We want a small radio-controlled quadcopter for beginners, for the living room and for the garden on calm, dry days. Plan on 100,000 a year. It should leave the factory for about 8 dollars, without handset and charger. It sells fully assembled in a box 370 x 370 x 140 mm inside, and the packing tray needs some of that width. Ready to fly it must stay under 130 g, because it will hit people and lamps.

It has to work with two things we already sell: our 2.4 GHz handset, and the USB charger for a single 3.7 V lithium cell on a two-pole BT2.0 plug. Hovering should take about 15 W and last 0.13 hours, just under 8 minutes. At full throttle it should lift at least 1.25 times its own weight, or beginners can't save a bad descent. Kids must be able to take the cell out without tools, and to see at dusk which way the thing is pointing.

Expect abuse. It will drift into a flat wall at 1 m/s, and the propellers must not be what touches first. It will land on lawns, so keep 60 mm clear under the belly, and it should take a flat drop from 0.25 m without damage. If hair or a finger stops a propeller, the power has to go off by itself within half a second. Parts that break in crashes should be replaceable at home with a small screwdriver. How you build it and who makes what is up to you.

**Design reasoning**

**Hovering on 15 watts**

I plan on 105 g, so each rotor carries 0.105 x 9.81 / 4 = 0.26 N. The energy is 15 W x 0.13 h = 1.95 Wh. A 550 mAh pouch cell holds 0.55 x 3.7 = 2.04 Wh and weighs 15 g. That is only 4% over, on an estimated power, and too little at the mass the pieces now add up to.

At a given lift a larger propeller needs less power, so I want it large. For a 140 mm propeller I estimate 3,600 rpm and 4.8 mN m in hover, still to be tested. That is 4.8 mN m x 377 rad/s = 1.8 W a rotor, or 7.2 W at the four shafts.

The cost aim settles the motor. A brushless one needs a three-phase bridge of six switches; a brushed one needs a single transistor and a diode. I take the coreless brushed can, 8.5 x 20 mm, which gives about 0.77 mN m an ampere. Driving the propeller directly would take 4.8 / 0.77 = 6.2 A, but at 0.74 ohm the motor draws only 5 A when stopped. At the 2 A that I allow each motor, it could turn a propeller of about 45 mm directly. Shaft power rises as diameter falls, so four of those would need about 7.2 x 140 / 45 = 22 W, well over the budget.

So each rotor gets one spur stage: 9 teeth on 62, module 0.4, ratio 6.89, centres 14.2 mm apart. At 2 A and 90% the rotor sees 0.77 x 2 x 6.89 x 0.9 = 9.5 mN m, or about 8.5 after the motor's own friction. Full throttle is 4,350 rpm. Lift goes with the square of speed, so that gives (4,350 / 3,600)² = 1.46 times the hover lift and needs about 7 mN m.

**Four rotors in the box**

The rotors stand on a 152 mm square, which leaves 12 mm between neighbouring blade circles. Diagonal pairs turn the same way, so I need two hands of propeller, and buy the motors in two hands as well.

A full ring round each propeller would protect best. At a 91 mm radius, though, the rings would need 182 mm between rotors and 364 mm overall, which leaves 3 mm a side for the tray. The extra rim would also add about 10 g. I guard only the outer quarter of each rotor. Width over the guards is then 152 + 2 x 91 = 334 mm, with 18 mm a side for packing.

The guard's rim stands 21 mm outside the blades but about 25 mm below their leading edges. Against a flat wall it touches first up to a tilt of about 40°. A chair leg can still enter between two guards, and fingers can reach the blades from above. I accepted that to save mass, and relied on the power cut-off, but it acts only after a blade has struck. Before release the propellers therefore still need soft, blunt edges and tips, tested at full throttle on a freshly charged cell, when they turn fastest, to injure neither a child's finger nor an eye. If they fail, the guards must close over the blades, which costs lift and adds mass that must come out elsewhere.

**A drive that doesn't depend on the shells**

The body is two polypropylene shells 0.75 mm thick. PP is tough, and at 0.9 g/cm³ against 1.05 for ABS it saves a seventh of the mass at equal wall. Shells this thin flex, and I don't want them setting the gear centres. One holder of glass-filled PP therefore carries the motor and both rotor bushes, and the shells only locate it. Glass-filled nylon would be stiff too, but it swells with moisture.

At 8.5 mN m the tooth force is 8.5 / 12.4 = 0.69 N. On 2 mm of face, with a form factor of 0.2, that is 0.69 / (2 x 0.4 x 0.2) = 4.3 MPa in the pinion. Whether a nylon pinion on an acetal gear lasts at that isn't shown: its fatigue strength when warm has to be worked out, and its wear at 24,800 rpm and the shock of a stopped blade tested. The load on the lower bush is under 1 N, so oil-filled bronze does the work of ball bearings for less money.

The rotor shaft is 1.97 mm stainless wire. Lift passes from the gear's hub into the lower bush. An acetal collar pressed on above the upper bush stops the shaft from dropping, with 0.25 mm of end play in all. A slot in the collar drives two flats on the propeller's foot, and one M1.2 screw holds the propeller down. The screw therefore needn't carry the drive torque, and a broken propeller comes off with one screw.

The motor stands shaft down. Its tail reaches into a slotted turret that lets heat out, at about 1.2² x 0.74 = 1.1 W in hover. The slots, like those under the gears, also let in grass and dust; trials on a lawn have to show whether they must be narrower.

**Landing on a lawn**

The legs are 72 mm high and lean outward, so the feet stand on a 130 mm square. With the centre of mass near 81 mm up, the craft tips at about 39°. Straight legs from the same roots would tip at 23°.

A 0.25 m drop brings 0.105 x 9.81 x 0.25 = 0.26 J, or 0.064 J a leg. If the force is to peak at 22 N, each leg must give about 6 mm. I estimate that the leg stays linear to about that force; beyond it I rely on the toughness of PP. At 120 g the same leg would see 22 x √(120 / 105) = 23.5 N, so either the mass must fall or the leg must be stronger. The lever is long: the leg's screw sees 22 x 37.4 / 7.4 = 111 N. That is why this screw is 1.7 mm thick and has ribs round its boss, while the shells' screws are 1.4 mm. Legs are separate pieces because they will break, and because they would make the lower shell's mould very deep.

**Power, wires and lights**

One board above the battery carries controller, radio, motion sensor and four motor switches. A shunt in each motor's path lets the controller hold 2 A, which is also the rating of the motor plugs. It is to cut all four motors when one has stood still for 0.3 s. The most the cell gives is about 8.2 A, within the 9 A of the BT2.0 plug and the 10 A of the cell's protection.

Motor and lamp leads run inside the hollow arms. A comb and a clip in each arm hold them below the joint, so that the shells don't close on them. Lamps under the front arms are red, those under the rear arms green. The board has a round rim with 20 LEDs that shine up into a blue ring on the top.

The cell lies free in a bay with 0.85 mm to swell. A hinged door with a moulded spring latch shuts it in, and notches on both sides let finger and thumb take hold.

**What the volume asks of the shapes**

At 100,000 a year all the plastic parts are injection moulded, with draft on the walls. The light ring is tinted polycarbonate, staked in by its pegs; the lenses are clear polystyrene. The shaft is headed from wire, knurled, drilled, tapped and ground. Motors, bushes, cell, plugs and screws are bought. The tapping screws cut their own threads, so there are no inserts.

**Closing it up, and opening it again**

Lenses and lamps go into the lower shell, then the four holders with their motors. Each shaft comes up from below with its gear on, and takes its collar at once. Board and plugs follow, then the upper shell comes down over the collars and 16 screws go in from below. Guards, gear covers, propellers, legs, cell and door finish it.

Propellers, guards and legs each come off with one screw. The leg stands in the driver's way to the gear cover's screw, so a cover needs its leg off first. A motor is slow to change: all of those must come off before the shells part, 32 screws in total. I put the easy access where crashes do their damage.

**Against the brief**

- Box: met, 334 x 334 x 123.5 mm.
- Mass under 130 g: to be weighed. I plan on 105 g, but a sum over the pieces comes nearer 120 g, with the shells least certain.
- 15 W in hover: missed. I expect 4 A x 3.7 V = 14.8 W at 105 g, still to be tested, but power rises with mass to the power 1.5, so at 120 g it is about 18 W. Before release about 15 g must come out, or the buyer must agree to 18 W and a shorter flight. The shells weigh 30 g, and guards, legs and propellers 27 g together; how much each can lose and still stand the crashes has to be worked out. The model still has the 15 g in it.
- 0.13 h: missed. At 120 g the whole cell gives 2.04 / 18 = 0.113 h, which the lower mass has to cure. At 15 W it gives 2.04 / 15 = 0.136 h, still to be tested, and an early cut-off would miss even then.
- Lift of 1.25 times the weight: missed on a low cell. At 3.7 V it is 1.46 at 105 g and 1.28 at 120 g, still to be tested, but at 3.3 V the rotors turn about 8% slower, which leaves 1.24 and 1.08. Besides the mass, the gear ratio or the voltage at which flight ends must change.
- Flat wall at 1 m/s: the rim leads up to about 40° of tilt; its strength is to be tested.
- 60 mm under the belly: met, 66.7 mm under the latch's tab.
- Drop from 0.25 m: not shown at 120 g, where the legs pass their linear range. To be tested at the final mass, on the legs and on the door, which the cell then loads close to its yield; if the door stays bent, its bars must be thicker.
- Power off within 0.5 s: planned at 0.3 s, to be tested. The controller's program for it isn't in the model yet.
- Hitting people: missed for the blades. A plastic and an edge shape have to be found that spare finger and eye and still hold the blade's pitch at full throttle. The model has neither soft, blunt edges and tips nor guards that close over the blades.
- Cell out without tools: met; whether latch and plug suit a child's strength is to be tested.
- Charger: met, single 3.7 V cell on a BT2.0 plug.
- Handset: 2.4 GHz radio fitted; the link is to be tested.
- Direction at dusk: red in front, green behind; brightness to be tested.
- Home repair: met for propellers, guards and legs with one screw each, and for gear covers with two. Missed for a bent rotor shaft and a broken door: their pressed collar and hinge pin must give way to fixings that a screwdriver undoes.
- 100,000 a year: the processes suit it.
- 8 dollars: not costed; parts, moulds and assembly time have to be added up before release. Brushed motors, single-transistor switches, bronze bushes, moulded parts and self-cut threads serve it.

design.py (build123d, millimetres) builds the pieces and their assembly, and ends with product, the parts list, where each made piece names the folder of its shop programs. Its other words: bodies: what moves as one, the first standing still; joins: how the copies of a body hold; joints: a tree, each at 0 in the pose drawn; after: joints that move first; holds_by: the pair that keeps a setting, or hand, or load; loose: taken away before the rest moves; stops: copies that meet at the end of a range; couples: gears, screws, belts and cables; cables: drawn only; order: each copy with the way it comes from, and how far; show: about six seconds of the product at work; comes_out: pulls right out; limbs: a latch, tab or flap that bends as part of its piece; yearly: how many are made in a year; spec: the ratings, loads, sizes and flows of such a product; drives: what moves each axis; balances: it walks, flies, swims or balances. Part 1 of 2:

FILE: design.py
import math
from copy import deepcopy
from functools import cache

from build123d import *


# ---- Layout. Heights count from the seam of the shells; x of an arm runs from the craft's centre to its rotor. The nose is -y.
SPAN = 152
REACH = SPAN / math.sqrt(2)
SEAM = 81
CORNERS = ("front right", "front left", "rear left", "rear right")
ARMS = (225, 315, 45, 135)
HANDS = (1, -1, 1, -1)  # 1 turns anticlockwise, seen from above
BLADE_ANGLES = (-52, 232, -52, 232)
WALL = 0.75  # in PP, since ABS does not fill so thin a wall
FIT = 0.1  # play a side between mouldings
DRAFT = math.tan(math.radians(0.75))

# ---- Hull: x, half width; above the seam: height, fullness, slope of the flank; below it: depth, fullness
HULL = [
    (6, 41.6, 10.1, 8, 4, 11.5, 4.2),
    (14, 39.6, 9.9, 8, 4.2, 11.3, 4.3),
    (22, 35.8, 9.6, 8.2, 4.6, 10.9, 4.6),
    (30, 29.4, 9, 8.2, 5.2, 10.1, 4.6),
    (36, 22.2, 8.4, 6.6, 4.6, 8.8, 4),
    (42, 15.7, 7.5, 4.8, 3.3, 7.7, 3.4),
    (50, 11, 6.6, 3.7, 2, 7, 3.1),
    (62, 8.8, 6, 3.5, 1.4, 6.5, 3),
    (76, 8.3, 6.2, 3.3, 1.2, 6.5, 3),
    (86, 9.1, 7.6, 2.6, 0.7, 6.5, 3),
    (93, 11.6, 10.3, 2, 0.2, 6.3, 3),
    (100, 15.9, 13.3, 1.7, 0, 5.8, 3),
    (REACH, 17.6, 14.5, 1.7, 0, 5.5, 3),
]
STATIONS = (6, 12.3, 18.9, 25.2, 30.8, 35.7, 40.7, 46.8, 53.5, 60.3, 67.2, 74.1, 81, 87.8, 94.3, 100.5, 107.2, 114)  # evenly spaced along the skin
LEAN = 0.07  # draft of the hull at the seam
SKIRT_T, SKIRT_Z = 0.72, (-1, 0.8)  # the bead on the upper shell's rim laps over the lower shell
LOCATORS, LOCATOR_REACH = (38, 63, 80, 102), 1.9  # x of the ribs that back the lower rim from inside

# ---- Spur stage, 20 degree involute
MODULE, PINION_TEETH, GEAR_TEETH, SHIFT = 0.4, 9, 62, 0.3
PINION_LASH, GEAR_LASH = 0.04, 0.08  # each one's share of the backlash
RATIO = GEAR_TEETH / PINION_TEETH
CENTRES = MODULE * (PINION_TEETH + GEAR_TEETH) / 2
MOTOR_X = REACH - CENTRES
PINION_Z, PINION_BORE = (-5.7, -2.5), 0.99
GEAR_Z, GEAR_WEB, GEAR_RIM_R, GEAR_HUB_R, GEAR_HUB_Z = (-5.5, -3.5), 0.85, 10.9, 2.1, (-7.1, -3.1)
GEAR_HOLES, GEAR_HOLE_R, GEAR_HOLE_AT = 5, 3.4, 7

# ---- Motor (coreless 8520), rotor shaft, bushes and holder
MOTOR_D, MOTOR_L, MOTOR_SHAFT, MOTOR_SHAFT_L, MOTOR_NOSE, MOTOR_Z = 8.5, 20, 1, 5, 3, -0.7
BORE, SHAFT_PLAY, PRESS, BUSH_PRESS, MOTOR_PRESS, KNURL = 2, 0.03, 0.05, 0.02, 0.06, 0.04
SHAFT_D, SHAFT_TOP, SHAFT_HEAD = BORE - SHAFT_PLAY, 27, (3, 0.6)
SHAFT_TAP, SHAFT_DRILL = 3.6, (0.95, 4.8)  # depth of the thread in its tip; diameter and depth of the hole for it
KNURL_MARGIN = 0.8  # each knurl ends so far inside the face that runs on a bush
SHAFT_STOCK, GEAR_PRESS = 0.03, 0.06  # the gear's seat is not ground, and keeps this stock a side; the gear is so tight on it
GEAR_SEAT_D, GEAR_SEAT_TOP = SHAFT_D + 2 * SHAFT_STOCK, GEAR_HUB_Z[1] - KNURL_MARGIN
BUSH_D, BUSH_L, BUSH_FLANGE = 3.5, 2.6, (4.6, 0.6)
DECK = (-2.4, -1.6)
TUBE_R, PILOT_RING_R, PINION_WAY_R, WEB_TOP, WEB_PIN_AT = 2.7, 3.3, 2.5, 6.3, 5.2
SOCKET_TOP, SOCKET_RING_TOP, SOCKET_WALL, SOCKET_SLIT, SOCKET_LAND = 7.3, 4, 0.85, 2.2, 2.8
COLLAR_D, COLLAR_Z = 5.4, (16.9, 21.3)  # it leaves the shaft 0.25 of end play
DOG_FLATS, DOG_Z, DOG_PLAY = 3.5, 19.9, 0.05  # the two flats on a propeller's foot, which the collar drives
DOG_FLOOR = DOG_Z - 2 * FIT
MOTOR_STOP_R, MOTOR_STOP_Z, RIB = 3.4, MOTOR_Z + MOTOR_L + 0.2, 0.7

# ---- Screws for plastics
SCREW_D, SCREW_L, GUARD_SCREW_L, PILOT, CLEAR = 1.4, 5, 10, 1.1, 1.5
LEG_SCREW, LEG_PILOT, LEG_PILOT_DEPTH, LEG_CLEAR, LEG_BOSS_R = (1.7, 7), 1.35, 6, 1.8, 1.75
PROP_SCREW, PROP_SCREW_PITCH, PROP_SCREW_HEAD = (1.2, 4), 0.25, (2.3, 0.8)  # M1.2, into the steel of the shaft
BOSS_R, WELL_R, WELL_TOP, PILOT_DEPTH, SPIGOT = 1.4, 1.5, -1, 4.7, 0.7
ROOT_SCREW_X, POD_SCREW, WAIST_SCREW_R, LEG_SCREW_X = 51, (95.5, 7.5), 37, 47.2

# ---- Upper shell
CROWN_R, CROWN_Z, CROWN_TOP = 7.5, 10.6, 16.9
GUIDE_Z, GUIDE_LEAD = 14.4, 1  # foot and lead-in of the ribs that centre the holder's tube
TURRET_R, TURRET_TOP, TURRET_BLEND, TURRET_EYE_R = 6.2, 23, 2.5, 1.2
SLOT_W, SLOT_Z, SLOT_R = 2.2, 14, 4.3
BRIDGE_W, BRIDGE_TOP = 7, 15
VENT_X, VENT_SIZE, VENT_FLOOR, VENT_PITCH, VENT_SLOT = 67.5, (21, 6.4), 5.1, 5.4, (4.4, 1.8)
RING_R, RING_W, RING_Z = 28, 3.6, (8.75, 9.9)
RING_PEG_D, RING_STAKE, RING_WINDOW = 1.6, (2.6, 0.5), (9.5, 80.5, 2.4)  # first and last angle and width of a window
SPRUE_HOLE, SPRUE_ANGLE, SPRUE_LAND = 2.5, 235, 8.5  # under the ring
DOME_EDGE, DOME_TOP = 9.8, 10.8
BUTTON_Y, BUTTON_R, BUTTON_GAP, BUTTON_NECK, BUTTON_ROOT_Y, BUTTON_PIN_R = 13, 5.4, 1.3, 4.4, 5, 0.9

# ---- Lower shell and gear cover
CUP_R, CUP_TAIL_R, CUP_TAIL_X, CUP_RIM, CUP_BOTTOM = 16.1, 4.6, 87.5, -9, -12
CUP_TAPER, COVER_STEP, COVER_LIP, COVER_WELL_TOP = 0.5, 1, 0.9, -10.2
COVER_BOSS_R, COVER_BOSS_H = 2.3, 0.8
PIP_R, PIP_GAP = 0.7, 0.4  # the pip under the rotor shaft
DECK_FROM, DECK_WINDOW = 91, (4.2, 14.3, 10, 132)  # inner and outer radius, first and last angle
COVER_SLOTS = ((-13.5, 12), (-9.8, 16), (-6.1, 20), (-2.4, 23), (2.4, 23), (6.1, 20), (9.8, 14))  # x from the rotor and length
COVER_SLOT_W = 2.5
BELLY_SLOTS = ((23.2, 29), (26.6, 27), (30, 23), (33.4, 15))  # x and length
BELLY_SLOT_W = 2
COMB_X, COMB_HALF, COMB_Z, MOTOR_WAY_Y = 57.5, 5.2, (-2.2, -0.2), 3.4  # it holds the leads below the seam
CLIP_X, CLIP_TOP, WIRE_PINCH = 84.8, 0.6, 0.2
BAY_HALF, BAY_Y, BAY_RIM, BAY_CEILING = 13, (-22.5, 32.8), -11.8, -2.45
NOTCH_W, NOTCH_REACH, NOTCH_TOP = 14, 20.5, -4.6  # room for a finger on each side of the cell
DOOR_T, DOOR_OPEN = (2.1, 1.3), 192.5  # a grille, thickest at the hinge; it opens until it lies on the belly
HINGE_Y, HINGE_R, KNUCKLE_HALF, HINGE_PIN, HINGE_HOLE, HINGE_PLAY = -25.2, 1.7, 5.6, (1.5, 16), 1.49, 0.2
LATCH_X, LATCH_Y, LATCH_PLAY = -8.2, 26.5, 0.5  # in a well of its own, beside the plugs' pocket
LATCH_HALF, LATCH_T, LATCH_TOP, LATCH_SILL, LATCH_BARB, LATCH_OPEN = 4.1, 1.7, 0.8, -7.6, 0.6, 9
HINGE_Z, LATCH_ROOT = BAY_RIM - 0.7, (BAY_Y[1] - 2, LATCH_TOP - 2.2)
DOOR_SLOT, DOOR_SLOT_PITCH, DOOR_SLOT_Y = (20, 4.5), (6.4, 21.8), 2.6
CEILING_SLOT, CEILING_SLOT_PITCH, CEILING_SLOT_Y = (24, 3), 4.6, -3  # air for board and cell, clear of all soldered leads

# ---- Lamps under the arms
LAMP_X, LAMP_SEAT, LENS_BULB, LENS_BOTTOM, LENS_WALL = 71.5, -4.6, (15.4, 5.4), -7.2, 0.85
STRIP, STRIP_Z, STRIP_PADS, LAMP_PINS = (17, 5, 0.8), -3.8, (-6, -2.4), ((64, 1.9), (64, -1.9), (75.5, 0))

# ---- Flight board, plugs and cell
BOARD_W, BOARD_RIM, BOARD_CORNER, BOARD_T, BOARD_Z, BOARD_HOLE_D, BOARD_HOLE_AT, BOARD_PROP_R = 40, 3, 0.6, 0.8, 1.4, 1.6, 17, 1.1
RING_LEDS = 20
BOARD_TOP = BOARD_Z + BOARD_T
MOTOR_SOCKET, MOTOR_SOCKET_AT, MOTOR_PITCH = (7.6, 5.9, 4.8), (14.5, 3.6), 2  # JST PH, side entry
LAMP_SOCKET, LAMP_SOCKET_AT, LAMP_PITCH = (5.5, 4.25, 3.5), (15.5, 10.9), 1.25  # Molex PicoBlade, side entry
SOCKET_BACK, SOCKET_SKIN, PLUG_OUT = 1.3, 0.5, 1.8
POWER_SOCKET, POWER_AT, POWER_PITCH, POWER_GRIP = (6, 5.6, 3.6), (8.3, 24.8, -8.7), 2, 4.5  # BT2.0; the middle of the socket's back
MOTOR_LEAD, LAMP_LEAD, POWER_LEAD = 0.8, 0.6, 1.2
LEAD_FORK, SOCKET_WAY, POWER_SEAT = (10.6, 31.1), (4.4, 30.5), (5, 4)  # the window that the socket passes; x and length of its seat
POWER_PADS, AERIAL_PAD = ((7, 17.4), (11.6, 17.4)), (-11.5, -17.6)
SWITCH_W, SWITCH_H, SWITCH_BODY, SWITCH_BUTTON, SWITCH_TRAVEL, SWITCH_PLAY = 6, 5, 3.5, 3.5, 0.25, 0.3
CELL, CELL_Y, CELL_PLAY = (25, 43, 8.5), -0.6, 0.3
CELL_END, CELL_WALL_GAP = CELL_Y + CELL[1] / 2, (-9.4, -5.2)  # x of the gap that the cell's leads pass

# ---- Leg: height over the floor, x, half depth, half width, fullness
LEG = [(4, 91.2, 4.3, 4.3, 2.1), (14, 87.6, 3.5, 3.7, 3.5), (29, 81.2, 3.2, 3.8, 4.6), (44, 72.4, 3.6, 4.6, 5), (59, 59.8, 5.2, 5.6, 5), (72, 47.6, 7, 6, 4.5)]
GROOVE = [(12, 0.7), (15, 1.5), (20, 1.9), (44, 2.5), (61, 3.1), (66, 2.8), (69, 1.3)]  # height, half width
GROOVE_DEPTH, LEG_WALL, LEG_PLATE, LEG_PEG_H, CHANNEL_FROM = 1.2, 0.8, 1.7, 3.5, 8
LEG_FLANGE = [(8, 0.8), (18, 1), (32, 1.3), (46, 1.75), (60, 1.35), (72, 0.8)]  # height, thickness; thickest where a landing bends it most
FOOT_X, FOOT_R = 92, 7.7
LEG_SEAT = LEG[-1][0] - SEAM

# ---- Guard: radius, underside and top of a spoke
SPOKE = [(12, 5.4, 11.8), (17.6, 5.4, 11.7), (25, 7.8, 11.6), (44, 9.1, 12), (60, 10.5, 13.1), (75, 12.7, 15), (88, 15, 17.2), (93, 15, 17.8)]
SPOKE_W, SPOKE_ANGLE = 2.6, 31
GUARD_R, GUARD_ANGLE, RIM_W, RIM_H = 91, 44.5, 1.8, (2.9, 4.8)
SADDLE, SADDLE_ANGLE = ((9, 13.2), (13.7, 11), (17.7, 6)), 48
GUARD_FIX_R, GUARD_PEG_ANGLE, GUARD_PEG_R, GUARD_PEG_Z, GUARD_SEAT, GUARD_PAD = 12.5, 31, 0.9, 6, 10.7, (2.3, 12.6)
GUARD_POST_TOP = 5.8  # the guard's screw passes the upper shell and bites in this post of the lower one

# ---- Blade surface: radius, y and z ahead of the leading edge, y and z behind the trailing edge, camber
BLADE = [(0, 10, 41.4, -15.7, 30.3, 4.5), (16, 9.7, 41.5, -14.3, 31.7, 3.7), (45, 8.8, 41.7, -11.3, 35, 2.5), (75, 7.9, 41.9, -8.2, 38.2, 1.5)]
PROP_R = 70  # blades of 78 would strike their neighbours; these pass them by 12
BLADE_T = 0.75
BLADE_PLAN = [(18, -13.3, 1.5), (PROP_R - 0.1, -7.6, 7), (PROP_R - 0.1, 7.2, 2.5), (4.6, 9.3, 2)]  # corners and their radii
GUSSET = [(1, 41.5), (1, 33), (8.4, 41.1), (8.4, 41.8), (4, 41.9)]
HUB_R, HUB_Z, HUB_WAIST_Z, HUB_EYE, HUB_CORE_R = 2.7, (21.5, 42.5), 40, (1.7, 1.6), 1.5
HUB_SEAT = SHAFT_TOP + 1.2  # the screw in the hub's hollow draws this floor on to the shaft's tip

BOTTOM = (Align.CENTER, Align.CENTER, Align.MIN)
TOP = (Align.CENTER, Align.CENTER, Align.MAX)
POD_SCREWS = [(POD_SCREW[0], s * POD_SCREW[1]) for s in (1, -1)]
WAIST_SCREWS = [(WAIST_SCREW_R / math.sqrt(2), s * WAIST_SCREW_R / math.sqrt(2)) for s in (1, -1)]
SHELL_SCREWS = [(ROOT_SCREW_X, 0), *POD_SCREWS, *WAIST_SCREWS]
BOSS_CORED = (5.5, 7.5, 7.5, 6.3, 6.3)  # their pilots run up to the skin, so that it does not sink
BOARD_POST_X = BOARD_HOLE_AT * math.sqrt(2)
TUBE_TOP = CROWN_TOP - WALL
RING_MID = RING_R - RING_W / 2
GUARD_POST = (REACH + GUARD_FIX_R, 0)
EYE_R = TUBE_R + FIT
STUMP_AT = (0, -BOARD_W / 2 - BOARD_PROP_R - 0.3)
SPRUE_AT = (RING_MID * math.cos(math.radians(SPRUE_ANGLE)), RING_MID * math.sin(math.radians(SPRUE_ANGLE)))


def between(rows, x):
    """The row at x, on smooth curves through the rows that never overshoot them."""
    k = min(max(sum(r[0] <= x for r in rows) - 1, 0), len(rows) - 2)
    step = rows[k + 1][0] - rows[k][0]
    t, out = (x - rows[k][0]) / step, []
    for i in range(1, len(rows[0])):
        rates = [(b[i] - a[i]) / (b[0] - a[0]) for a, b in zip(rows, rows[1:])]
        slopes = [rates[0], *(2 * p * q / (p + q) if p * q > 0 else 0 for p, q in zip(rates, rates[1:])), rates[-1]]
        out.append((1 - t) ** 2 * ((1 + 2 * t) * rows[k][i] + t * step * slopes[k]) + t * t * ((3 - 2 * t) * rows[k + 1][i] + (t - 1) * step * slopes[k + 1]))
    return out


def steps(a, b, count):
    return [a + (b - a) * k / count for k in range(count + 1)]


def polar(r, angle):
    return r * math.cos(math.radians(angle)), r * math.sin(math.radians(angle))


def turned(points, at=(0, 0), rounds=()):
    """A solid of revolution about the upright through at, from (radius, z) points; rounds: (index, radius) of corners."""
    with BuildPart() as solid:
        with BuildSketch(Plane.XZ) as profile:
            with BuildLine():
                Polyline(*points, close=True)
            make_face()
            for k, radius in rounds:
                fillet(profile.vertices().sort_by_distance((*points[k], 0))[0], radius)
        revolve(axis=Axis.Z)
    return solid.part.moved(Location((*at, 0)))


def post(at, r, tip, root):
    """A pin of radius r at the height tip, which widens with draft toward the height root."""
    return turned([(0, tip), (r, tip), (r + DRAFT * abs(root - tip), root), (0, root)], at)


def pilot(at, mouth, floor, d=PILOT):
    """The hole for a screw that cuts its own thread, with a lead-in."""
    lead, r = math.copysign(0.2, floor - mouth), d / 2 + DRAFT * PILOT_DEPTH / 2
    return turned([(0, mouth), (r + 0.2, mouth), (r, mouth + lead), (r - DRAFT * abs(floor - mouth), floor), (0, floor)], at)


def fin(z, root, left, right, front, back):
    """A rib between these bounds at the height z, which widens with draft toward the height root."""
    with BuildPart() as rib:
        with BuildSketch(Plane.XY.offset(z)):
            with Locations((left, front)):
                Rectangle(right - left, back - front, align=Align.MIN)
        extrude(amount=root - z, taper=-0.6)
    return rib.part


def tapered(outline, *levels):
    """A solid through outline(inset) at each (z, inset)."""
    with BuildPart() as solid:
        loft([Pos(0, 0, z) * outline(inset) for z, inset in levels], ruled=True)
    return solid.part


# ---- The hull


def hull_point(x, turn, side):
    """A point of the skin; turn runs from 0 at one seam over the crown to 180 at the other."""
    half, *rest = between([*HULL, (2 * REACH - HULL[-2][0], *HULL[-2][1:])], x)
    high, full, flank = rest[:3] if side > 0 else (*rest[3:], 0)
    rise = math.sin(math.radians(turn))
    return Vector(x, math.copysign((half - LEAN * high * rise - flank * rise**2) * math.sqrt(1 - max(rise, 0) ** full), 90 - turn), high * rise)


def hull_section(x, side, inset):
    """The section at x of the skin, or of the room that lies inset under it and runs past the seam."""
    points, past = [], 12 * (inset > 0)
    for turn in steps(-past, 180 + past, 24):
        p = hull_point(x, turn, side)
        n = (hull_point(x, turn + 1, side) - hull_point(x, turn - 1, side)).cross(hull_point(x + 2, turn, side) - hull_point(x - 2, turn, side)).normalized()
        p -= Vector(0, n.Y, n.Z) * (inset / (1 - n.X**2))
        points.append((x, p.Y, side * p.Z))
    return Face(Wire([Edge.make_spline(points, parameters=steps(0, 1, 24)), Edge.make_line(points[-1], points[0])]))


@cache
def arm_loft(side, inset):
    """Body and arm as far as the rotor's axis, and the profile of the pod there."""
    with BuildPart() as arm:
        loft([hull_section(x, side, inset) for x in STATIONS])
        split(bisect_by=Plane.YZ.offset(REACH), keep=Keep.BOTTOM)
    return arm.part, arm.faces().sort_by(Axis.X)[-1].split(Plane.XZ)


@cache
def hull(side, inset=0):
    """A quarter of the body with its arm and pod, above (1) or below (-1) the seam."""
    arm, pod = arm_loft(side, inset)
    with BuildPart() as body:
        add(arm)
        revolve(pod, Axis((REACH, 0, 0), (0, 0, 1)), 180)
    return body.part


@cache
def seam_line():
    """The rim of the lower shell on the +y side of an arm."""
    return arm_loft(-1, 0)[0].faces().filter_by(Plane.XY).sort_by(Axis.Z)[-1].edges().filter_by(GeomType.BSPLINE).sort_by(Axis.Y)[-1]


def seam_frame(t):
    """At the share t of the rim's length, with x pointing out of the shell."""
    out = seam_line().tangent_at(t).cross(Vector(0, 0, 1))
    return Plane(seam_line().position_at(t), x_dir=out * math.copysign(1, out.Y), z_dir=(0, 0, 1))


def seam_outline(inset):
    """The plan of an arm and its pod at the seam."""
    *points, _ = sorted((seam_frame(t).from_local_coords((-inset, 0, 0)) for t in steps(0, 1, 40)), key=lambda p: p.X)
    r = max(v.Y for v in seam_line().vertices() if v.X > MOTOR_X) - inset
    with BuildSketch() as outline:
        with BuildLine():
            for s in (1, -1):
                Spline(*((p.X, s * p.Y) for p in points), (REACH, s * r))
            ThreePointArc((REACH, r), (REACH + r, 0), (REACH, -r))
            Line((points[0].X, points[0].Y), (points[0].X, -points[0].Y))
        make_face()
    return outline.sketch


def quarters(arm):
    """The arm cut to a quarter and set all round."""
    with BuildPart() as quarter:
        add(arm)
        for way in (1, -1):
            split(bisect_by=Plane((0, 0, 0), z_dir=(1, way, 0)))
    return [deepcopy(quarter.part).rotate(Axis.Z, a) for a in ARMS]


# ---- Upper shell


def crown(inset):
    """The dome on a pod from which the rotor shaft rises."""
    with BuildPart() as dome:
        with Locations((REACH, 0, CROWN_Z)):
            Sphere(CROWN_R - inset, rotation=(0, 0, 180))
        split(bisect_by=Plane.XY.offset(CROWN_TOP - inset), keep=Keep.BOTTOM)
        split(bisect_by=Plane.XY.offset(CROWN_Z - 2))
    return dome.part


def turret(inset):
    r, top = TURRET_R - inset, TURRET_TOP - inset
    return turned([(0, 2 - inset), (r + 0.3, 2 - inset), (r, top), (0, top)], (MOTOR_X, 0), [(2, 2.2 - inset)])


def bridge(inset):
    """The fairing between crown and turret."""
    with BuildPart() as web:
        with BuildSketch(Plane.YZ.offset(MOTOR_X)) as section:
            with Locations((0, BRIDGE_TOP - inset)):
                Trapezoid(BRIDGE_W - 2 * inset, 9, 84, align=(Align.CENTER, Align.MAX))
            fillet(section.vertices().group_by(Axis.Y)[-1], 2 - inset)
        extrude(amount=CENTRES)
    return web.part


def motor_stop():
    """One of the ribs under the turret's roof that keep the motor from lifting out of mesh."""
    with BuildPart() as rib:
        with BuildSketch(Plane.XY.offset(MOTOR_STOP_Z)):
            with Locations((MOTOR_STOP_R, 0)):
                Rectangle(TURRET_R - WALL / 2 - MOTOR_STOP_R, RIB, align=(Align.MIN, Align.CENTER))
        extrude(amount=TURRET_TOP - MOTOR_STOP_Z, taper=-1)
    return rib.part


def tube_guide():
    """One of three ribs under a crown that lead the holder's tube in and centre it."""
    with BuildPart() as rib:
        with BuildSketch(Plane.XZ):
            Polygon((EYE_R, CROWN_TOP), (EYE_R, GUIDE_Z), (EYE_R + GUIDE_LEAD, GUIDE_Z - GUIDE_LEAD), (CROWN_R - WALL, GUIDE_Z - GUIDE_LEAD), (CROWN_R - WALL, CROWN_TOP), align=None)
        extrude(amount=RIB / 2, both=True)
    return rib.part


def skirt():
    """The bead round the rim, before it is hollowed."""
    (low, high), out = SKIRT_Z, FIT + SKIRT_T
    return tapered(seam_outline, (low, -out - 0.03), (high - 0.4, -out), (high, 0.4 - out))


def locators():
    """Ribs on the wall, and their toes, which reach inside the lower shell's rim and make a groove of the skirt."""
    frames = [min((seam_frame(t) for t in steps(0, 1, 120)), key=lambda f: abs(f.origin.X - x)) for x in LOCATORS]
    rib = fin(-2, CROWN_Z, -LOCATOR_REACH, 0, -RIB / 2, RIB / 2)
    with BuildPart() as toe:
        with BuildSketch(Plane.XZ):
            Polygon((-LOCATOR_REACH, 0.3), (-LOCATOR_REACH, SKIRT_Z[0]), (RIB - LOCATOR_REACH, SKIRT_Z[0]), (-WALL - FIT, 0), (-WALL - FIT, 0.3), align=None)
        extrude(amount=RIB / 2, both=True)
    return [[side for f in frames for side in (f * shape, (f * shape).mirror(Plane.XZ))] for shape in (rib, toe.part)]


def vent_panel(grow):
    """The sunk panel on an arm, or with grow the pad that lies behind it."""
    with BuildPart() as panel:
        with BuildSketch(Plane.XY.offset(VENT_FLOOR - grow)):
            with Locations((VENT_X, 0)):
                RectangleRounded(VENT_SIZE[0] + 2 * grow, VENT_SIZE[1] + 2 * grow, 2.4 + grow)
        extrude(amount=3, taper=-8)
    return panel.part


def guard_holes():
    """In the pod's slope: the way for the guard's screw, and the holes for its pegs."""
    pegs = [polar(GUARD_FIX_R, s * GUARD_PEG_ANGLE) for s in (1, -1)]
    return [post(GUARD_POST, CLEAR / 2, 1, CROWN_Z + 1), *(post((REACH + x, y), GUARD_PEG_R + FIT, 1, CROWN_Z + 1) for x, y in pegs)]


def ring_trough(grow):
    """The groove that the ring lies in, or with grow its walls."""
    inner, outer, floor = RING_R - RING_W - FIT - grow, RING_R + FIT + grow, RING_Z[0] - grow
    top = RING_Z[0] + 0.2 if grow else DOME_TOP + 1
    return turned([(inner, floor), (outer, floor), (outer, top), (inner, top)])


def dome(inset, floor):
    """The shallow dome inside the ring, solid down to floor."""
    r = RING_R - RING_W - FIT
    edge = (r - inset, DOME_EDGE - inset * 0.92)
    with BuildPart() as cap:
        with BuildSketch(Plane.XZ):
            with BuildLine():
                Polyline((0, DOME_TOP - inset), (0, floor), (edge[0], floor), edge)
                TangentArc((0, DOME_TOP - inset), edge, tangent=(1, 0))
            make_face()
        revolve(axis=Axis.Z)
    return cap.part


@cache
def make_upper_shell():
    ribs, toes = locators()
    with BuildPart() as room:
        add([hull(1, WALL), crown(WALL), turret(WALL), bridge(WALL)])
        add([vent_panel(WALL), *(Pos(MOTOR_X, 0) * Rot(0, 0, a) * motor_stop() for a in ARMS)], mode=Mode.SUBTRACT)
        add([post(at, BOSS_R, -2, CROWN_Z + 2) for at in SHELL_SCREWS], mode=Mode.SUBTRACT)
        add([post(GUARD_POST, BOSS_R + 0.1, GUARD_POST_TOP, CROWN_Z + 2), *ribs, *(Pos(REACH, 0) * Rot(0, 0, a) * tube_guide() for a in (0, 120, 240))], mode=Mode.SUBTRACT)
        add(post((REACH - WEB_PIN_AT, 0), 0.7, WEB_TOP, CROWN_TOP), mode=Mode.SUBTRACT)  # it holds the motor holder down
    with BuildPart() as arm:
        add(hull(1))
        add(turret(0))
        fillet(arm.edges(Select.LAST).filter_by(GeomType.BSPLINE), TURRET_BLEND)
        add([crown(0), bridge(0), skirt()])
        add(tapered(seam_outline, (SKIRT_Z[0], -FIT - 0.03), (0, -FIT)), mode=Mode.SUBTRACT)
        add([room.part, vent_panel(0)], mode=Mode.SUBTRACT)
        add(toes)
        add([post(at, 0.7, STRIP_Z + STRIP[2], VENT_FLOOR - WALL / 2) for at in LAMP_PINS])  # they hold the lamp down
        add([*(pilot(at, 0, depth) for at, depth in zip(SHELL_SCREWS, BOSS_CORED)), *guard_holes()], mode=Mode.SUBTRACT)
        with BuildSketch(Plane.XY.offset(VENT_FLOOR)):
            with Locations((VENT_X - 0.8, 0)), GridLocations(VENT_PITCH, 0, 3, 1):
                SlotOverall(*VENT_SLOT, rotation=90)
        extrude(amount=2 * WALL, both=True, mode=Mode.SUBTRACT)
        with BuildSketch(Plane.XY.offset(CROWN_TOP)):  # the eye passes over the collar
            with Locations((REACH, 0)):
                Circle(EYE_R + 0.05)
        extrude(amount=-WALL, mode=Mode.SUBTRACT)
        with Locations((MOTOR_X, 0, TURRET_TOP)):
            Hole(TURRET_EYE_R, 2 * WALL)
        for a in (90, 180, 270, 0):  # cooling slots, open to the top
            foot = SLOT_Z if a else BRIDGE_TOP + 2
            with BuildSketch(Plane((MOTOR_X, 0, 0), x_dir=(*polar(1, a + 90), 0), z_dir=(*polar(1, a), 0)).offset(SLOT_R)) as slot:
                with Locations((0, TURRET_TOP + 1)):
                    Trapezoid(SLOT_W + 0.3, TURRET_TOP + 1 - foot, 88.5, rotation=180, align=(Align.CENTER, Align.MIN))
                fillet(slot.vertices().group_by(Axis.Y)[0], 0.8)
            extrude(amount=TURRET_R + 0.5 - SLOT_R, mode=Mode.SUBTRACT)
        with Locations((0, 0, RING_Z[0] - WALL / 2)):
            Cylinder(RING_R + FIT, 4, align=BOTTOM, rotation=(0, 0, 180), mode=Mode.SUBTRACT)
    with BuildPart() as middle:
        add([ring_trough(WALL), dome(0, RING_Z[0] - WALL)])
        add([ring_trough(0), dome(WALL, RING_Z[0] - 2 * WALL)], mode=Mode.SUBTRACT)
        with BuildSketch(Plane.XY.offset(RING_Z[0])):  # holes for the ring's pegs and windows for its light
            with PolarLocations(RING_MID, 4, ARMS[0]):
                Circle(RING_PEG_D / 2 + FIT)
            with Locations(SPRUE_AT):  # where the sprue is drilled out
                Circle(SPRUE_HOLE / 2)
            for a in ARMS:
                SlotArc(Edge.make_circle(RING_MID, start_angle=a + RING_WINDOW[0] + SPRUE_LAND * (a == ARMS[0]), end_angle=a + RING_WINDOW[1]), RING_WINDOW[2])
        extrude(amount=-2 * WALL, mode=Mode.SUBTRACT)
        with BuildSketch(Plane.XY.offset(RING_Z[0])):  # the power button is a tongue of the dome
            with Locations((0, BUTTON_Y)):
                Circle(BUTTON_R + BUTTON_GAP)
                Rectangle(BUTTON_NECK + 2 * BUTTON_GAP, BUTTON_Y - BUTTON_ROOT_Y, align=(Align.CENTER, Align.MAX))
                Circle(BUTTON_R, mode=Mode.SUBTRACT)
                Rectangle(BUTTON_NECK, BUTTON_Y, align=(Align.CENTER, Align.MAX), mode=Mode.SUBTRACT)
        extrude(amount=3, mode=Mode.SUBTRACT)
        add(post((0, BUTTON_Y), BUTTON_PIN_R, BOARD_TOP + SWITCH_H + SWITCH_PLAY, DOME_TOP - WALL))
    with BuildPart() as shell:
        add([*quarters(arm.part), middle.part])
    return shell.part


def ring_blank(peg_l):
    """The ring on four plain pegs."""
    with BuildPart() as ring:
        add(turned([(RING_R - RING_W, RING_Z[0]), (RING_R, RING_Z[0]), (RING_R, RING_Z[1] - 0.2), (RING_R - RING_W, RING_Z[1] + 0.1)], rounds=[(2, 0.5), (3, 0.4)]))
        with PolarLocations(RING_MID, 4, ARMS[0]), Locations((0, 0, RING_Z[0])):
            Cylinder(RING_PEG_D / 2, peg_l, align=TOP)
    return ring.part


def make_light_ring():
    """The blue ring, of a light-diffusing grade. The LEDs on the board's rim shine straight up into it, and its pegs are heat-staked inside the shell."""
    with BuildPart() as ring:
        add(ring_blank(WALL))
        with PolarLocations(RING_MID, 4, ARMS[0]), Locations((0, 0, RING_Z[0] - WALL)):
            Cylinder(RING_STAKE[0] / 2, RING_STAKE[1], align=TOP)
        fillet(ring.edges().group_by(Axis.Z)[0], 0.3)
    return ring.part


# ---- Lower shell, gear cover, door


def teardrop(inset):
    """The outline of a gear cup."""
    big, small = CUP_R - inset, CUP_TAIL_R - inset
    a = math.acos((small - big) / (REACH - CUP_TAIL_X))
    front, tail = [(x + r * math.cos(a), r * math.sin(a)) for x, r in ((REACH, big), (CUP_TAIL_X, small))]
    with BuildSketch() as outline:
        with BuildLine():
            ThreePointArc(front, (REACH + big, 0), (front[0], -front[1]))
            ThreePointArc(tail, (CUP_TAIL_X - small, 0), (tail[0], -tail[1]))
            Line(front, tail)
            Line((front[0], -front[1]), (tail[0], -tail[1]))
        make_face()
    return outline.sketch


def leg_pad(inset):
    with BuildSketch() as outline:
        with Locations((LEG[-1][1], 0)):
            RectangleRounded(2 * (LEG[-1][2] + 0.2 - inset), 2 * (LEG[-1][3] + 0.2 - inset), 3.8 - inset)
    return outline.sketch


def lens_bulb(inset):
    with BuildSketch() as outline:
        with Locations((LAMP_X, 0)):
            RectangleRounded(LENS_BULB[0] - 2 * inset, LENS_BULB[1] - 2 * inset, 2 - inset)
    return outline.sketch


def bay(inset):
    with BuildSketch() as outline:
        with Locations((0, sum(BAY_Y) / 2)):
            RectangleRounded(2 * (BAY_HALF - inset), BAY_Y[1] - BAY_Y[0] - 2 * inset, 1 - inset)
    return outline.sketch


def bay_block(grow):
    """The battery bay, or with grow its walls."""
    low = BAY_RIM - (0 if grow == WALL else 1)
    return tapered(bay, (low, -grow), (BAY_CEILING + grow, -grow + DRAFT * (BAY_CEILING - low)))


def finger_notches(inset):
    with BuildSketch() as outline:
        SlotOverall(2 * (NOTCH_REACH - inset), NOTCH_W - 2 * inset)
    return outline.sketch


def notch_block(grow):
    """The notches in which finger and thumb take the cell by its sides, or with grow their walls."""
    low = BAY_RIM - (0 if grow == WALL else 1)
    return tapered(finger_notches, (low, -grow), (NOTCH_TOP + grow, -grow + DRAFT * (NOTCH_TOP - low)))


def bay_ribs():
    """A wall stops the cell, two more shut the latch off from the plugs, and two ribs seat the plugs."""
    edge, stop, (seat_x, seat_l) = BAY_HALF + WALL / 2, CELL_END + CELL_PLAY + 0.1, POWER_SEAT
    well_x, well_y = LATCH_X + LATCH_HALF + LATCH_PLAY + 0.2, LATCH_Y - LATCH_PLAY
    front, back = (POWER_AT[1] + s * (POWER_SOCKET[2] / 2 + FIT) for s in (-1, 1))
    bounds = [(-edge, CELL_WALL_GAP[0], stop, stop + RIB), (CELL_WALL_GAP[1], edge, stop, stop + RIB),
              (-edge, well_x + RIB, well_y - RIB, well_y), (well_x, well_x + RIB, well_y - RIB, BAY_Y[1] + WALL / 2),
              (seat_x - RIB / 2, seat_x + RIB / 2, stop + RIB / 2, front), (seat_x - seat_l / 2, seat_x + seat_l / 2, back, back + RIB)]
    return [fin(BAY_RIM, BAY_CEILING + WALL / 2, *b) for b in bounds]


def wire_slot(x, y, lead, floor, mouth):
    """A slot with a flared mouth that pinches two leads side by side."""
    half = lead - WIRE_PINCH / 2
    with BuildPart() as slot:
        with BuildSketch(Plane.YZ.offset(x)):
            with Locations((y, 0)):
                Polygon((-half, floor), (half, floor), (half, mouth - 0.4), (half + 0.4, mouth + 0.4), (-half - 0.4, mouth + 0.4), (-half, mouth - 0.4), align=None)
        extrude(amount=RIB, both=True)
    return slot.part


def wire_holders():
    """A comb in the arm and a clip before the motor keep the leads off the seam and the bosses while the shells close."""
    clip_half = MOTOR_LEAD + RIB + 0.2
    with BuildPart() as holders:
        add([fin(COMB_Z[1], CUP_RIM, COMB_X - RIB / 2, COMB_X + RIB / 2, -COMB_HALF, COMB_HALF), fin(CLIP_TOP, DECK[0], CLIP_X - RIB / 2, CLIP_X + RIB / 2, -clip_half, clip_half)])
        add([wire_slot(COMB_X, 0, LAMP_LEAD, *COMB_Z), *(wire_slot(COMB_X, s * MOTOR_WAY_Y, MOTOR_LEAD, *COMB_Z) for s in (1, -1)), wire_slot(CLIP_X, 0, MOTOR_LEAD, DECK[1], CLIP_TOP)], mode=Mode.SUBTRACT)
    return holders.part.solids().sort_by(Axis.X)


def gear_room():
    inset = CUP_TAPER + WALL
    return tapered(teardrop, (CUP_RIM - 1, inset - DRAFT), (DECK[0], inset + DRAFT * (DECK[0] - CUP_RIM)))


def well(at):
    """The way for a shell screw's head."""
    return post(at, WELL_R, WELL_TOP, BAY_RIM - 1) if at[0] < DECK_FROM else post(at, WELL_R, WELL_TOP, DECK[0] - 0.2)


def leg_ribs():
    """Three ribs take the pull of the leg's screw into the arm."""
    with BuildPart() as ribs:
        with BuildSketch(Plane.XY.offset(LEG_SEAT + PILOT_DEPTH)):
            with Locations((LEG_SCREW_X, 0)):
                Rectangle(RIB, 3 * LEG[-1][3])
                Rectangle(LEG[-1][2] + 1, RIB, align=(Align.MAX, Align.CENTER))
        extrude(amount=-PILOT_DEPTH, taper=-0.75)
    return ribs.part


@cache
def make_lower_shell():
    bosses = [post(at, WELL_R + WALL, SPIGOT, BAY_RIM) for at in SHELL_SCREWS] + [post((BOARD_POST_X, 0), BOSS_R, BOARD_Z, BAY_RIM)]
    comb, clip = wire_holders()
    with BuildPart() as room:
        add([hull(-1, WALL), tapered(leg_pad, (LEG_SEAT + WALL, WALL), (-4.5, WALL - 0.3))])
        with Locations((DECK_FROM, 0, DECK[1])):  # the deck of the pod
            Box(40, 40, 10, align=(Align.MIN, Align.CENTER, Align.MAX), mode=Mode.SUBTRACT)
        add(tapered(teardrop, (CUP_RIM, 0.3), (DECK[1], 0.5)), mode=Mode.SUBTRACT)
        add(tapered(lens_bulb, (CUP_RIM, -1.6), (LAMP_SEAT, -1.4)), mode=Mode.SUBTRACT)  # the lens's seat
        add([*bosses, post((LEG_SCREW_X, 0), LEG_BOSS_R, LEG_SEAT + LEG_PILOT_DEPTH + WALL, BAY_RIM), leg_ribs(), comb], mode=Mode.SUBTRACT)
    with BuildPart() as arm:
        add([hull(-1), tapered(teardrop, (CUP_RIM, CUP_TAPER), (DECK[1] - 0.2, 0)), tapered(leg_pad, (LEG_SEAT, 0), (-4, -0.3))])
        add([room.part, gear_room()], mode=Mode.SUBTRACT)
        add([boss.split(Plane.XY.offset(-0.5)) for boss in bosses])
        add(post((CUP_TAIL_X, 0), BOSS_R + 0.2, CUP_RIM, DECK[0] + 0.3))  # for the cover's screw
        add([post(GUARD_POST, BOSS_R, GUARD_POST_TOP, sum(DECK) / 2), clip])
        add([well(at) for at in SHELL_SCREWS], mode=Mode.SUBTRACT)
        add([turned([(0, WELL_TOP - 1), (CLEAR / 2, WELL_TOP - 1), (CLEAR / 2, 0), (BOSS_R + FIT, 0), (BOSS_R + 0.2, SPIGOT), (0, SPIGOT)], at) for at in SHELL_SCREWS], mode=Mode.SUBTRACT)
        add([pilot((CUP_TAIL_X, 0), CUP_RIM, CUP_RIM + PILOT_DEPTH), pilot((BOARD_POST_X, 0), BOARD_Z, BOARD_Z - PILOT_DEPTH - 2)], mode=Mode.SUBTRACT)
        add([pilot((LEG_SCREW_X, 0), LEG_SEAT, LEG_SEAT + LEG_PILOT_DEPTH, LEG_PILOT), pilot(GUARD_POST, GUARD_POST_TOP, DECK[1])], mode=Mode.SUBTRACT)
        with BuildSketch(Plane.XY.offset(DECK[1] + 0.1)):  # seats of the motor holder and windows for its air
            with Locations((MOTOR_X, 0)):
                Circle(PILOT_RING_R + FIT)
            with Locations((REACH, 0)):
                Circle(TUBE_R + FIT)
                inner, outer, first, last = DECK_WINDOW
                for s in (1, -1):
                    add(sector(inner, outer, s * first, s * last))
        extrude(amount=-2 * WALL, mode=Mode.SUBTRACT)
        extrude(Pos(0, 0, LAMP_SEAT + 0.1) * lens_bulb(-FIT), -4, mode=Mode.SUBTRACT)
    with BuildPart() as shell:
        add(quarters(arm.part))
        add([bay_block(WALL), notch_block(WALL)])
        add([bay_block(0), notch_block(0)], mode=Mode.SUBTRACT)
        add(bay_ribs())
        add([post(at, BOARD_PROP_R, top, BAY_CEILING + WALL / 2) for at, top in (((0, BUTTON_Y), BOARD_Z), (STUMP_AT, GUARD_POST_TOP))])  # a prop under the switch, and the sprue's stump
        with BuildSketch(Plane.YZ.offset(KNUCKLE_HALF + HINGE_PLAY)):  # lugs of the door's hinge
            with Locations((HINGE_Y, HINGE_Z)):
                Circle(HINGE_R)
            Polygon((HINGE_Y - HINGE_R, HINGE_Z), (HINGE_Y + HINGE_R, HINGE_Z), (HINGE_Y + HINGE_R + 0.05, BAY_RIM + 0.1), (BAY_Y[0] - WALL / 2, BAY_RIM + 0.1), (BAY_Y[0] - WALL / 2, -10.2), (HINGE_Y - HINGE_R - 0.1, -9.9), align=None)
            with Locations((HINGE_Y, HINGE_Z)):
                Circle(HINGE_HOLE / 2, mode=Mode.SUBTRACT)
        lug = extrude(amount=HINGE_PIN[1] / 2 - KNUCKLE_HALF - HINGE_PLAY, mode=Mode.PRIVATE)
        add([lug, lug.mirror(Plane.YZ)])
        with Locations((*LEAD_FORK, BAY_CEILING + WALL / 2)):  # a fork, open to the socket's window, pinches the battery leads and takes their pull
            Box(2 * POWER_LEAD + 2 * WALL, POWER_LEAD + 2 * WALL, 2.4, align=BOTTOM)
            with Locations((POWER_LEAD, 0)):
                Box(LEAD_FORK[0] - SOCKET_WAY[0], POWER_LEAD - WIRE_PINCH, 6, align=(Align.MAX, Align.CENTER, Align.CENTER), mode=Mode.SUBTRACT)
        with Locations((*SOCKET_WAY, BAY_CEILING)):
            Box(POWER_SOCKET[1] + 0.6, POWER_SOCKET[2] + 0.4, 2 * WALL, align=BOTTOM, mode=Mode.SUBTRACT)
        with BuildSketch(Plane.XY.offset(BAY_CEILING)):
            with Locations((0, CEILING_SLOT_Y)), GridLocations(CEILING_SLOT_PITCH, 0, 5, 1):
                SlotOverall(*CEILING_SLOT, rotation=90)
        add([extrude(amount=2 * WALL, mode=Mode.PRIVATE), latch_window()], mode=Mode.SUBTRACT)
        with BuildSketch(Plane.XY.offset(BAY_RIM)):  # vents in the belly
            for x, length in BELLY_SLOTS:
                with Locations((x, 0), (-x, 0)):
                    SlotOverall(length, BELLY_SLOT_W, rotation=90)
        extrude(amount=7, mode=Mode.SUBTRACT)
    return shell.part


def sector(inner, outer, first, last):
    with BuildSketch(mode=Mode.PRIVATE) as window:
        with BuildLine():
            for r in (inner, outer):
                ThreePointArc(*(polar(r, a) for a in steps(first, last, 2)))
            for a in (first, last):
                Line(polar(inner, a), polar(outer, a))
        make_face()
        fillet(window.vertices(), 1.2)
    return window.sketch


def latch_window():
    """Through the bay's ceiling and down its rear wall to the sill that the latch hooks on."""
    with BuildPart() as window:
        with BuildSketch(Plane.XZ.offset(-BAY_Y[1] - 2 * WALL)):
            with Locations((LATCH_X, BAY_CEILING + 2)):
                Trapezoid(2 * (LATCH_HALF + LATCH_PLAY), BAY_CEILING + 2 - LATCH_SILL, 89, rotation=180, align=(Align.CENTER, Align.MIN))
        extrude(amount=BAY_Y[1] + 2 * WALL - LATCH_Y + LATCH_PLAY - 0.15)
    return window.part


def make_gear_cover():
    lip = CUP_TAPER + WALL + FIT
    with BuildPart() as cover:
        add(tapered(teardrop, (CUP_BOTTOM, COVER_STEP + 0.5), (CUP_RIM, COVER_STEP)))
        fillet(cover.edges().group_by(Axis.Z)[0], 0.9)
        add(tapered(teardrop, (CUP_RIM, lip), (CUP_RIM + COVER_LIP, lip + 0.1)))
        add(tapered(teardrop, (CUP_BOTTOM + WALL, lip + WALL + 0.1), (CUP_RIM + COVER_LIP, lip + WALL)), mode=Mode.SUBTRACT)
        with Locations((CUP_TAIL_X + 3, 0, CUP_RIM)):  # the lip stops short of the shell's boss
            Box(10, 20, 2, align=(Align.MAX, Align.CENTER, Align.MIN), mode=Mode.SUBTRACT)
        add(post((CUP_TAIL_X, 0), CUP_TAIL_R - COVER_STEP - 1, CUP_RIM, CUP_BOTTOM + WALL / 2))
        add(turned([(0, CUP_BOTTOM - COVER_BOSS_H), (COVER_BOSS_R, CUP_BOTTOM - COVER_BOSS_H), (COVER_BOSS_R + 0.1, CUP_BOTTOM + WALL / 2), (0, CUP_BOTTOM + WALL / 2)], (CUP_TAIL_X, 0), [(1, 0.4)]))
        add(post((REACH, 0), PIP_R, GEAR_HUB_Z[0] - SHAFT_HEAD[1] - PIP_GAP, CUP_BOTTOM + WALL / 2))  # it backs the shaft while a propeller is pushed on
        add(post((CUP_TAIL_X, 0), WELL_R, COVER_WELL_TOP, CUP_BOTTOM - 1), mode=Mode.SUBTRACT)
        with BuildSketch(Plane.XY.offset(CUP_BOTTOM)):
            with Locations((CUP_TAIL_X, 0)):
                Circle(CLEAR / 2)
            for x, length in COVER_SLOTS:
                with Locations((REACH + x, 0)):
                    SlotOverall(length, COVER_SLOT_W, rotation=90)
        extrude(amount=CUP_RIM - CUP_BOTTOM, mode=Mode.SUBTRACT)
    return cover.part


def latch_points():
    """The door's U-spring in y and z: its inner face, then its outer face with the barb and the finger tab."""
    root, hook, barb, foot, t = LATCH_Y, BAY_Y[1] - 0.3, BAY_Y[1] + LATCH_BARB, BAY_RIM - DOOR_T[1], LATCH_T
    inside = [(root + t, foot), (root + t + 0.2, LATCH_TOP - t), (hook - t - 1.1, LATCH_TOP - t), (hook - t - 0.2, LATCH_SILL), (hook - t - 0.1, foot - 1.2)]
    outside = [(hook - 0.1, foot - 1.2), (hook, LATCH_SILL + 0.15), (barb, LATCH_SILL + 0.15), (barb, LATCH_SILL + 0.65), (hook - 0.5, LATCH_SILL + 3), (hook - 1.1, LATCH_TOP), (root + 0.2, LATCH_TOP), (root, foot)]
    return inside, outside


def latch_flanks():
    """The width of the U-spring, with draft."""
    with BuildPart() as wedge:
        with BuildSketch(Plane.XZ):
            with Locations((LATCH_X, BAY_RIM - DOOR_T[1] - 2)):
                Trapezoid(2 * LATCH_HALF, 18, 89, align=(Align.CENTER, Align.MIN))
        extrude(amount=-BAY_Y[1] - 5)
    return wedge.part


def make_battery_door():
    """Hinged at the front and latched at the rear."""
    inside, outside = latch_points()
    with BuildPart() as door:
        with BuildSketch(Plane.XY.offset(BAY_RIM)):
            add(bay(-WALL))
            with Locations((LATCH_X + LATCH_HALF + 1.2, LATCH_Y + LATCH_T / 2)):
                Rectangle(BAY_HALF, 10, align=(Align.MAX, Align.MIN), mode=Mode.SUBTRACT)
            with Locations((0, HINGE_Y)):
                Rectangle(HINGE_PIN[1] + 1, 3.2 * HINGE_R, mode=Mode.SUBTRACT)  # room for the lugs
                Rectangle(2 * KNUCKLE_HALF, 2 * HINGE_R, align=(Align.CENTER, Align.MIN))
            with Locations((0, DOOR_SLOT_Y)), GridLocations(*DOOR_SLOT_PITCH, 4, 2):
                SlotOverall(*DOOR_SLOT, rotation=90, mode=Mode.SUBTRACT)
        extrude(amount=-DOOR_T[0])
        split(bisect_by=Plane((0, LATCH_Y, BAY_RIM - DOOR_T[1]), z_dir=(0, DOOR_T[1] - DOOR_T[0], LATCH_Y - HINGE_Y)))
        with Locations(Pos(0, HINGE_Y, HINGE_Z) * Rot(0, 90, 0)):
            Cylinder(HINGE_R, 2 * KNUCKLE_HALF)
            Cylinder(HINGE_PIN[0] / 2 + HINGE_PLAY / 2, 2 * KNUCKLE_HALF, mode=Mode.SUBTRACT)
        with BuildSketch(Plane.YZ.offset(LATCH_X)) as spring:
            Polygon(*inside, *outside, align=None)
            for points, r in ((inside[1:3], 0.6), (outside[5:7], 0.6 + LATCH_T)):
                fillet([spring.vertices().sort_by_distance((*p, 0))[0] for p in points], r)
        add(extrude(amount=LATCH_HALF + 1, both=True, mode=Mode.PRIVATE) & latch_flanks())
    return door.part


# ---- Leg, guard, propeller


def oval(z, x, a, b, full):
    turns = [math.radians(t) for t in range(0, 360, 18)]
    radii = [(abs(math.cos(t)) ** full + abs(math.sin(t)) ** full) ** (-1 / full) for t in turns]
    points = [(x - a * r * math.cos(t), b * r * math.sin(t), z) for t, r in zip(turns, radii)]
    return Face(Wire([Edge.make_spline(points, periodic=True, parameters=steps(0, 1, 20))]))


def leg_face(z):
    """x of the leg's outer face at z, and how much its slant stretches a depth along x."""
    low, here, high = [sum(between(LEG, z + dz)[:2]) for dz in (-1, 0, 1)]
    return here, math.hypot(1, (high - low) / 2)


def trough(z, floor, mouth, half, radius):
    """The section at z of a groove along the leg, open toward mouth, with draft."""
    flare = DRAFT * abs(mouth - floor)
    with BuildSketch(Plane.XY.offset(z)) as section:
        with BuildLine():
            FilletPolyline((mouth, half + flare), (floor, half), (floor, -half), (mouth, -half - flare), radius=radius)
            Line((mouth, half + flare), (mouth, -half - flare))
        make_face()
    return section.sketch

def leg_channel(grow):
    """Cores the leg from its inner side."""
    top, sections = LEG[-1][0], []
    for z in steps(CHANNEL_FROM, top, 8):
        (face, stretch), (x, a, b, _) = leg_face(z), between(LEG, z)
        sections.append(trough(z, face - (GROOVE_DEPTH + LEG_WALL - grow) * stretch, x - a - 2, b - between(LEG_FLANGE, z)[0] + grow, 0.8))
    with BuildPart() as channel:
        loft(sections)
        split(bisect_by=Plane((LEG_SCREW_X, 0, top - LEG_PLATE + grow), z_dir=(-DRAFT, 0, -1)))
        split(bisect_by=Plane((FOOT_X, 0, CHANNEL_FROM + 1 - grow), z_dir=(-0.1, 0, 1)))
    return channel.part


@cache
def make_leg():
    top, groove = LEG[-1][0], []
    for z in steps(GROOVE[0][0], GROOVE[-1][0], 14):
        (face, stretch), (half,) = leg_face(z), between(GROOVE, z)
        groove.append(trough(z, face - GROOVE_DEPTH * stretch, face + 2, half, 0.45 * half))
    with BuildPart() as leg:
        loft([oval(z, *between(LEG, z)) for z in steps(LEG[0][0], top, 8)])
        add(turned([(0, 0), (FOOT_R - 0.9, 0), (FOOT_R + 0.7, 2.2), (5.2, 4.4), (1, 9.2), (0, 9.2)], (FOOT_X, 0), [(2, 1.5), (3, 3)]))
        loft(groove, mode=Mode.SUBTRACT)
        add([leg_channel(0), sole_hollow(0)], mode=Mode.SUBTRACT)
        add(turned([(0, top - 0.5), (WELL_R, top - 0.5), (WELL_R, top + LEG_PEG_H - 0.4), (WELL_R - 0.4, top + LEG_PEG_H), (0, top + LEG_PEG_H)], (ROOT_SCREW_X, 0)))
        with Locations((LEG_SCREW_X, 0, top)):
            Hole(LEG_CLEAR / 2, 2 * LEG_PLATE)
    return leg.part


def sole_hollow(grow):
    """Cores the foot."""
    wall = [(FOOT_R - 1.8, -1), (FOOT_R - 1.9, 2), (4.1, 3.6), (1.9, 6.8)]
    return turned([(0, -1), *((r + grow, z + grow) for r, z in wall), (0, wall[-1][1] + grow)], (FOOT_X - 0.2, 0))


@cache
def guard_underside(reach=GUARD_R + 2):
    """All that lies under a guard, about the rotor's axis: the pod, and the sweep of the spokes."""
    pod = Rot(0, 0, 90) * Pos(-REACH, 0, 0) * arm_loft(1, 0)[1]
    with BuildSketch(Plane.XZ) as sweep_line:
        with BuildLine():
            rise = [(r, between(SPOKE, r)[0]) for r in (SPOKE[1][0], 21, 25, 34, 44, 60, 75, SPOKE[-2][0])]
            Spline(*rise)
            Polyline(rise[-1], (reach, rise[-1][1]), (reach, -12), (0, -12), (0, rise[0][1]), rise[0])
        make_face()
    with BuildPart() as under:
        revolve((sweep_line.sketch + pod).faces(), Axis.Z, 200)
    return under.part.rotate(Axis.Z, -100)


def guard_blank():
    """A guard before its underside is cut."""
    with BuildPart() as spoke:
        for r in steps(SPOKE[0][0], GUARD_R - RIM_W / 2, 6):
            low, high = between(SPOKE, r)
            with BuildSketch(Plane.YZ.offset(r)):
                with BuildLine():
                    half, shoulder = SPOKE_W / 2, high - 1
                    Polyline((half - 0.15, shoulder), (half + 0.1, low - 1.6), (-half - 0.1, low - 1.6), (0.15 - half, shoulder))
                    ThreePointArc((half - 0.15, shoulder), (0, high), (0.15 - half, shoulder))
                make_face()
        loft()
    with BuildPart() as saddle:
        with BuildSketch(Plane.XZ):
            with BuildLine():
                ThreePointArc(*SADDLE)
                Polyline(SADDLE[2], (SADDLE[2][0] + 0.1, 3), (SADDLE[0][0] - 0.5, 3), SADDLE[0])
            make_face()
        revolve(axis=Axis.Z, revolution_arc=2 * SADDLE_ANGLE)
    with BuildPart() as blank:
        for a in steps(-GUARD_ANGLE, GUARD_ANGLE, 8):
            low = SPOKE[-1][1]
            high = low + RIM_H[0] + (RIM_H[1] - RIM_H[0]) * (a / GUARD_ANGLE) ** 2
            with BuildSketch(Plane.XZ.rotated((0, 0, a))):
                with BuildLine():
                    shoulders = [(GUARD_R - 0.15, high - 0.6), (GUARD_R - RIM_W + 0.15, high - 0.6)]
                    Polyline(shoulders[0], (GUARD_R + 0.05, low - 2.2), (GUARD_R - RIM_W - 0.05, low - 2.2), shoulders[1])
                    ThreePointArc(shoulders[0], (GUARD_R - RIM_W / 2, high), shoulders[1])
                make_face()
        loft()
        add([deepcopy(spoke.part).rotate(Axis.Z, a) for a in (-SPOKE_ANGLE, 0, SPOKE_ANGLE)])
        add([saddle.part.rotate(Axis.Z, -SADDLE_ANGLE), post((GUARD_FIX_R, 0), GUARD_PAD[0], GUARD_PAD[1], 4)])
        add([post((GUARD_FIX_R, 0), WELL_R, GUARD_SEAT, GUARD_PAD[1] + 2), post((GUARD_FIX_R, 0), CLEAR / 2, 2, GUARD_PAD[1])], mode=Mode.SUBTRACT)
    return blank.part


def guard_pegs():
    """They plug into the pod."""
    return [post(polar(GUARD_FIX_R, s * GUARD_PEG_ANGLE), GUARD_PEG_R, GUARD_PEG_Z, GUARD_SEAT) for s in (1, -1)]


@cache
def make_guard():
    with BuildPart() as guard:
        add(guard_blank())
        add(guard_underside(), mode=Mode.SUBTRACT)
        add(guard_pegs())
    return guard.part


def blade_line(row, lift=0):
    """Leading edge, middle and trailing edge of a blade's section, at the distance lift from the camber line."""
    _, y0, z0, y1, z1, camber = row
    lead, middle, trail = (lift * math.hypot(1, (z0 - z1 + bow * camber) / (y0 - y1)) for bow in (-4, 0, 4))
    return (y0, z0 + lead), ((y0 + y1) / 2, (z0 + z1) / 2 + camber + middle), (y1, z1 + trail)


def blade():
    with BuildPart() as wing:
        for row in BLADE:
            with BuildSketch(Plane.YZ.offset(row[0])):
                with BuildLine():
                    upper, lower = [blade_line(row, s * BLADE_T / 2) for s in (1, -1)]
                    ThreePointArc(*upper)
                    ThreePointArc(*lower)
                    Line(upper[0], lower[0])
                    Line(upper[2], lower[2])
                make_face()
        loft()
        with BuildSketch() as plan:
            Polygon((0.5, 1.5), (0.5, -1), *(corner[:2] for corner in BLADE_PLAN), align=None)
            for x, y, radius in BLADE_PLAN:
                fillet(plan.vertices().sort_by_distance((x, y, 0))[0], radius)
        extrude(amount=HUB_Z[1] + 2, mode=Mode.INTERSECT)
        add(gusset())
    return wing.part


def gusset():
    """The web between the hub and a blade's leading edge."""
    x, y, _ = BLADE_PLAN[-1]
    with BuildPart() as web:
        with BuildSketch(Plane((0.8, 0, 0), x_dir=(x, y, 0), z_dir=(y, -x, 0))):
            Polygon(*GUSSET, align=None)
        extrude(amount=BLADE_T, both=True)
        with BuildSketch(Plane((0.8, 0, GUSSET[1][1]), x_dir=(-y, x, 0), z_dir=(x, y, 0))):
            Trapezoid(BLADE_T, 10, 90.75, align=(Align.CENTER, Align.MIN))
        extrude(amount=10, mode=Mode.INTERSECT)
    return web.part


def dog(play):
    """The plan of a propeller's foot, or with play the slot that drives it."""
    with BuildSketch() as outline:
        Rectangle(2 * COLLAR_D, DOG_FLATS + 2 * play)
    return outline.sketch


@cache
def make_propeller_a():
    """Turns anticlockwise."""
    (low, high), screw_way = HUB_Z, (PROP_SCREW[0] + FIT) / 2
    with BuildPart() as prop:
        add(turned([(0, DOG_Z), (HUB_R - 0.23, DOG_Z), (HUB_R + 0.1, HUB_WAIST_Z), (HUB_R - 0.1, high), (0, high)]))
        with BuildSketch(Plane.XY.offset(low)):
            Circle(HUB_R)
            add(dog(0), mode=Mode.SUBTRACT)
        extrude(amount=DOG_Z - low, mode=Mode.SUBTRACT)
        add([blade(), blade().rotate(Axis.Z, 180)])
        shaft_way = [(0, DOG_Z), (BORE / 2 + 0.2, DOG_Z), (BORE / 2, DOG_Z + 0.3), (BORE / 2, SHAFT_TOP), (screw_way, SHAFT_TOP)]
        hollow = [(screw_way, HUB_SEAT), (HUB_CORE_R, HUB_SEAT), (HUB_CORE_R + 0.13, high - HUB_EYE[1]), (HUB_EYE[0], high - 0.5), (HUB_EYE[0] + 0.1, high + 1), (0, high + 1)]
        add(turned([*shaft_way, *hollow]), mode=Mode.SUBTRACT)
    return prop.part


def make_propeller_b():
    """Turns clockwise."""
    return mirror(make_propeller_a(), Plane.XZ)
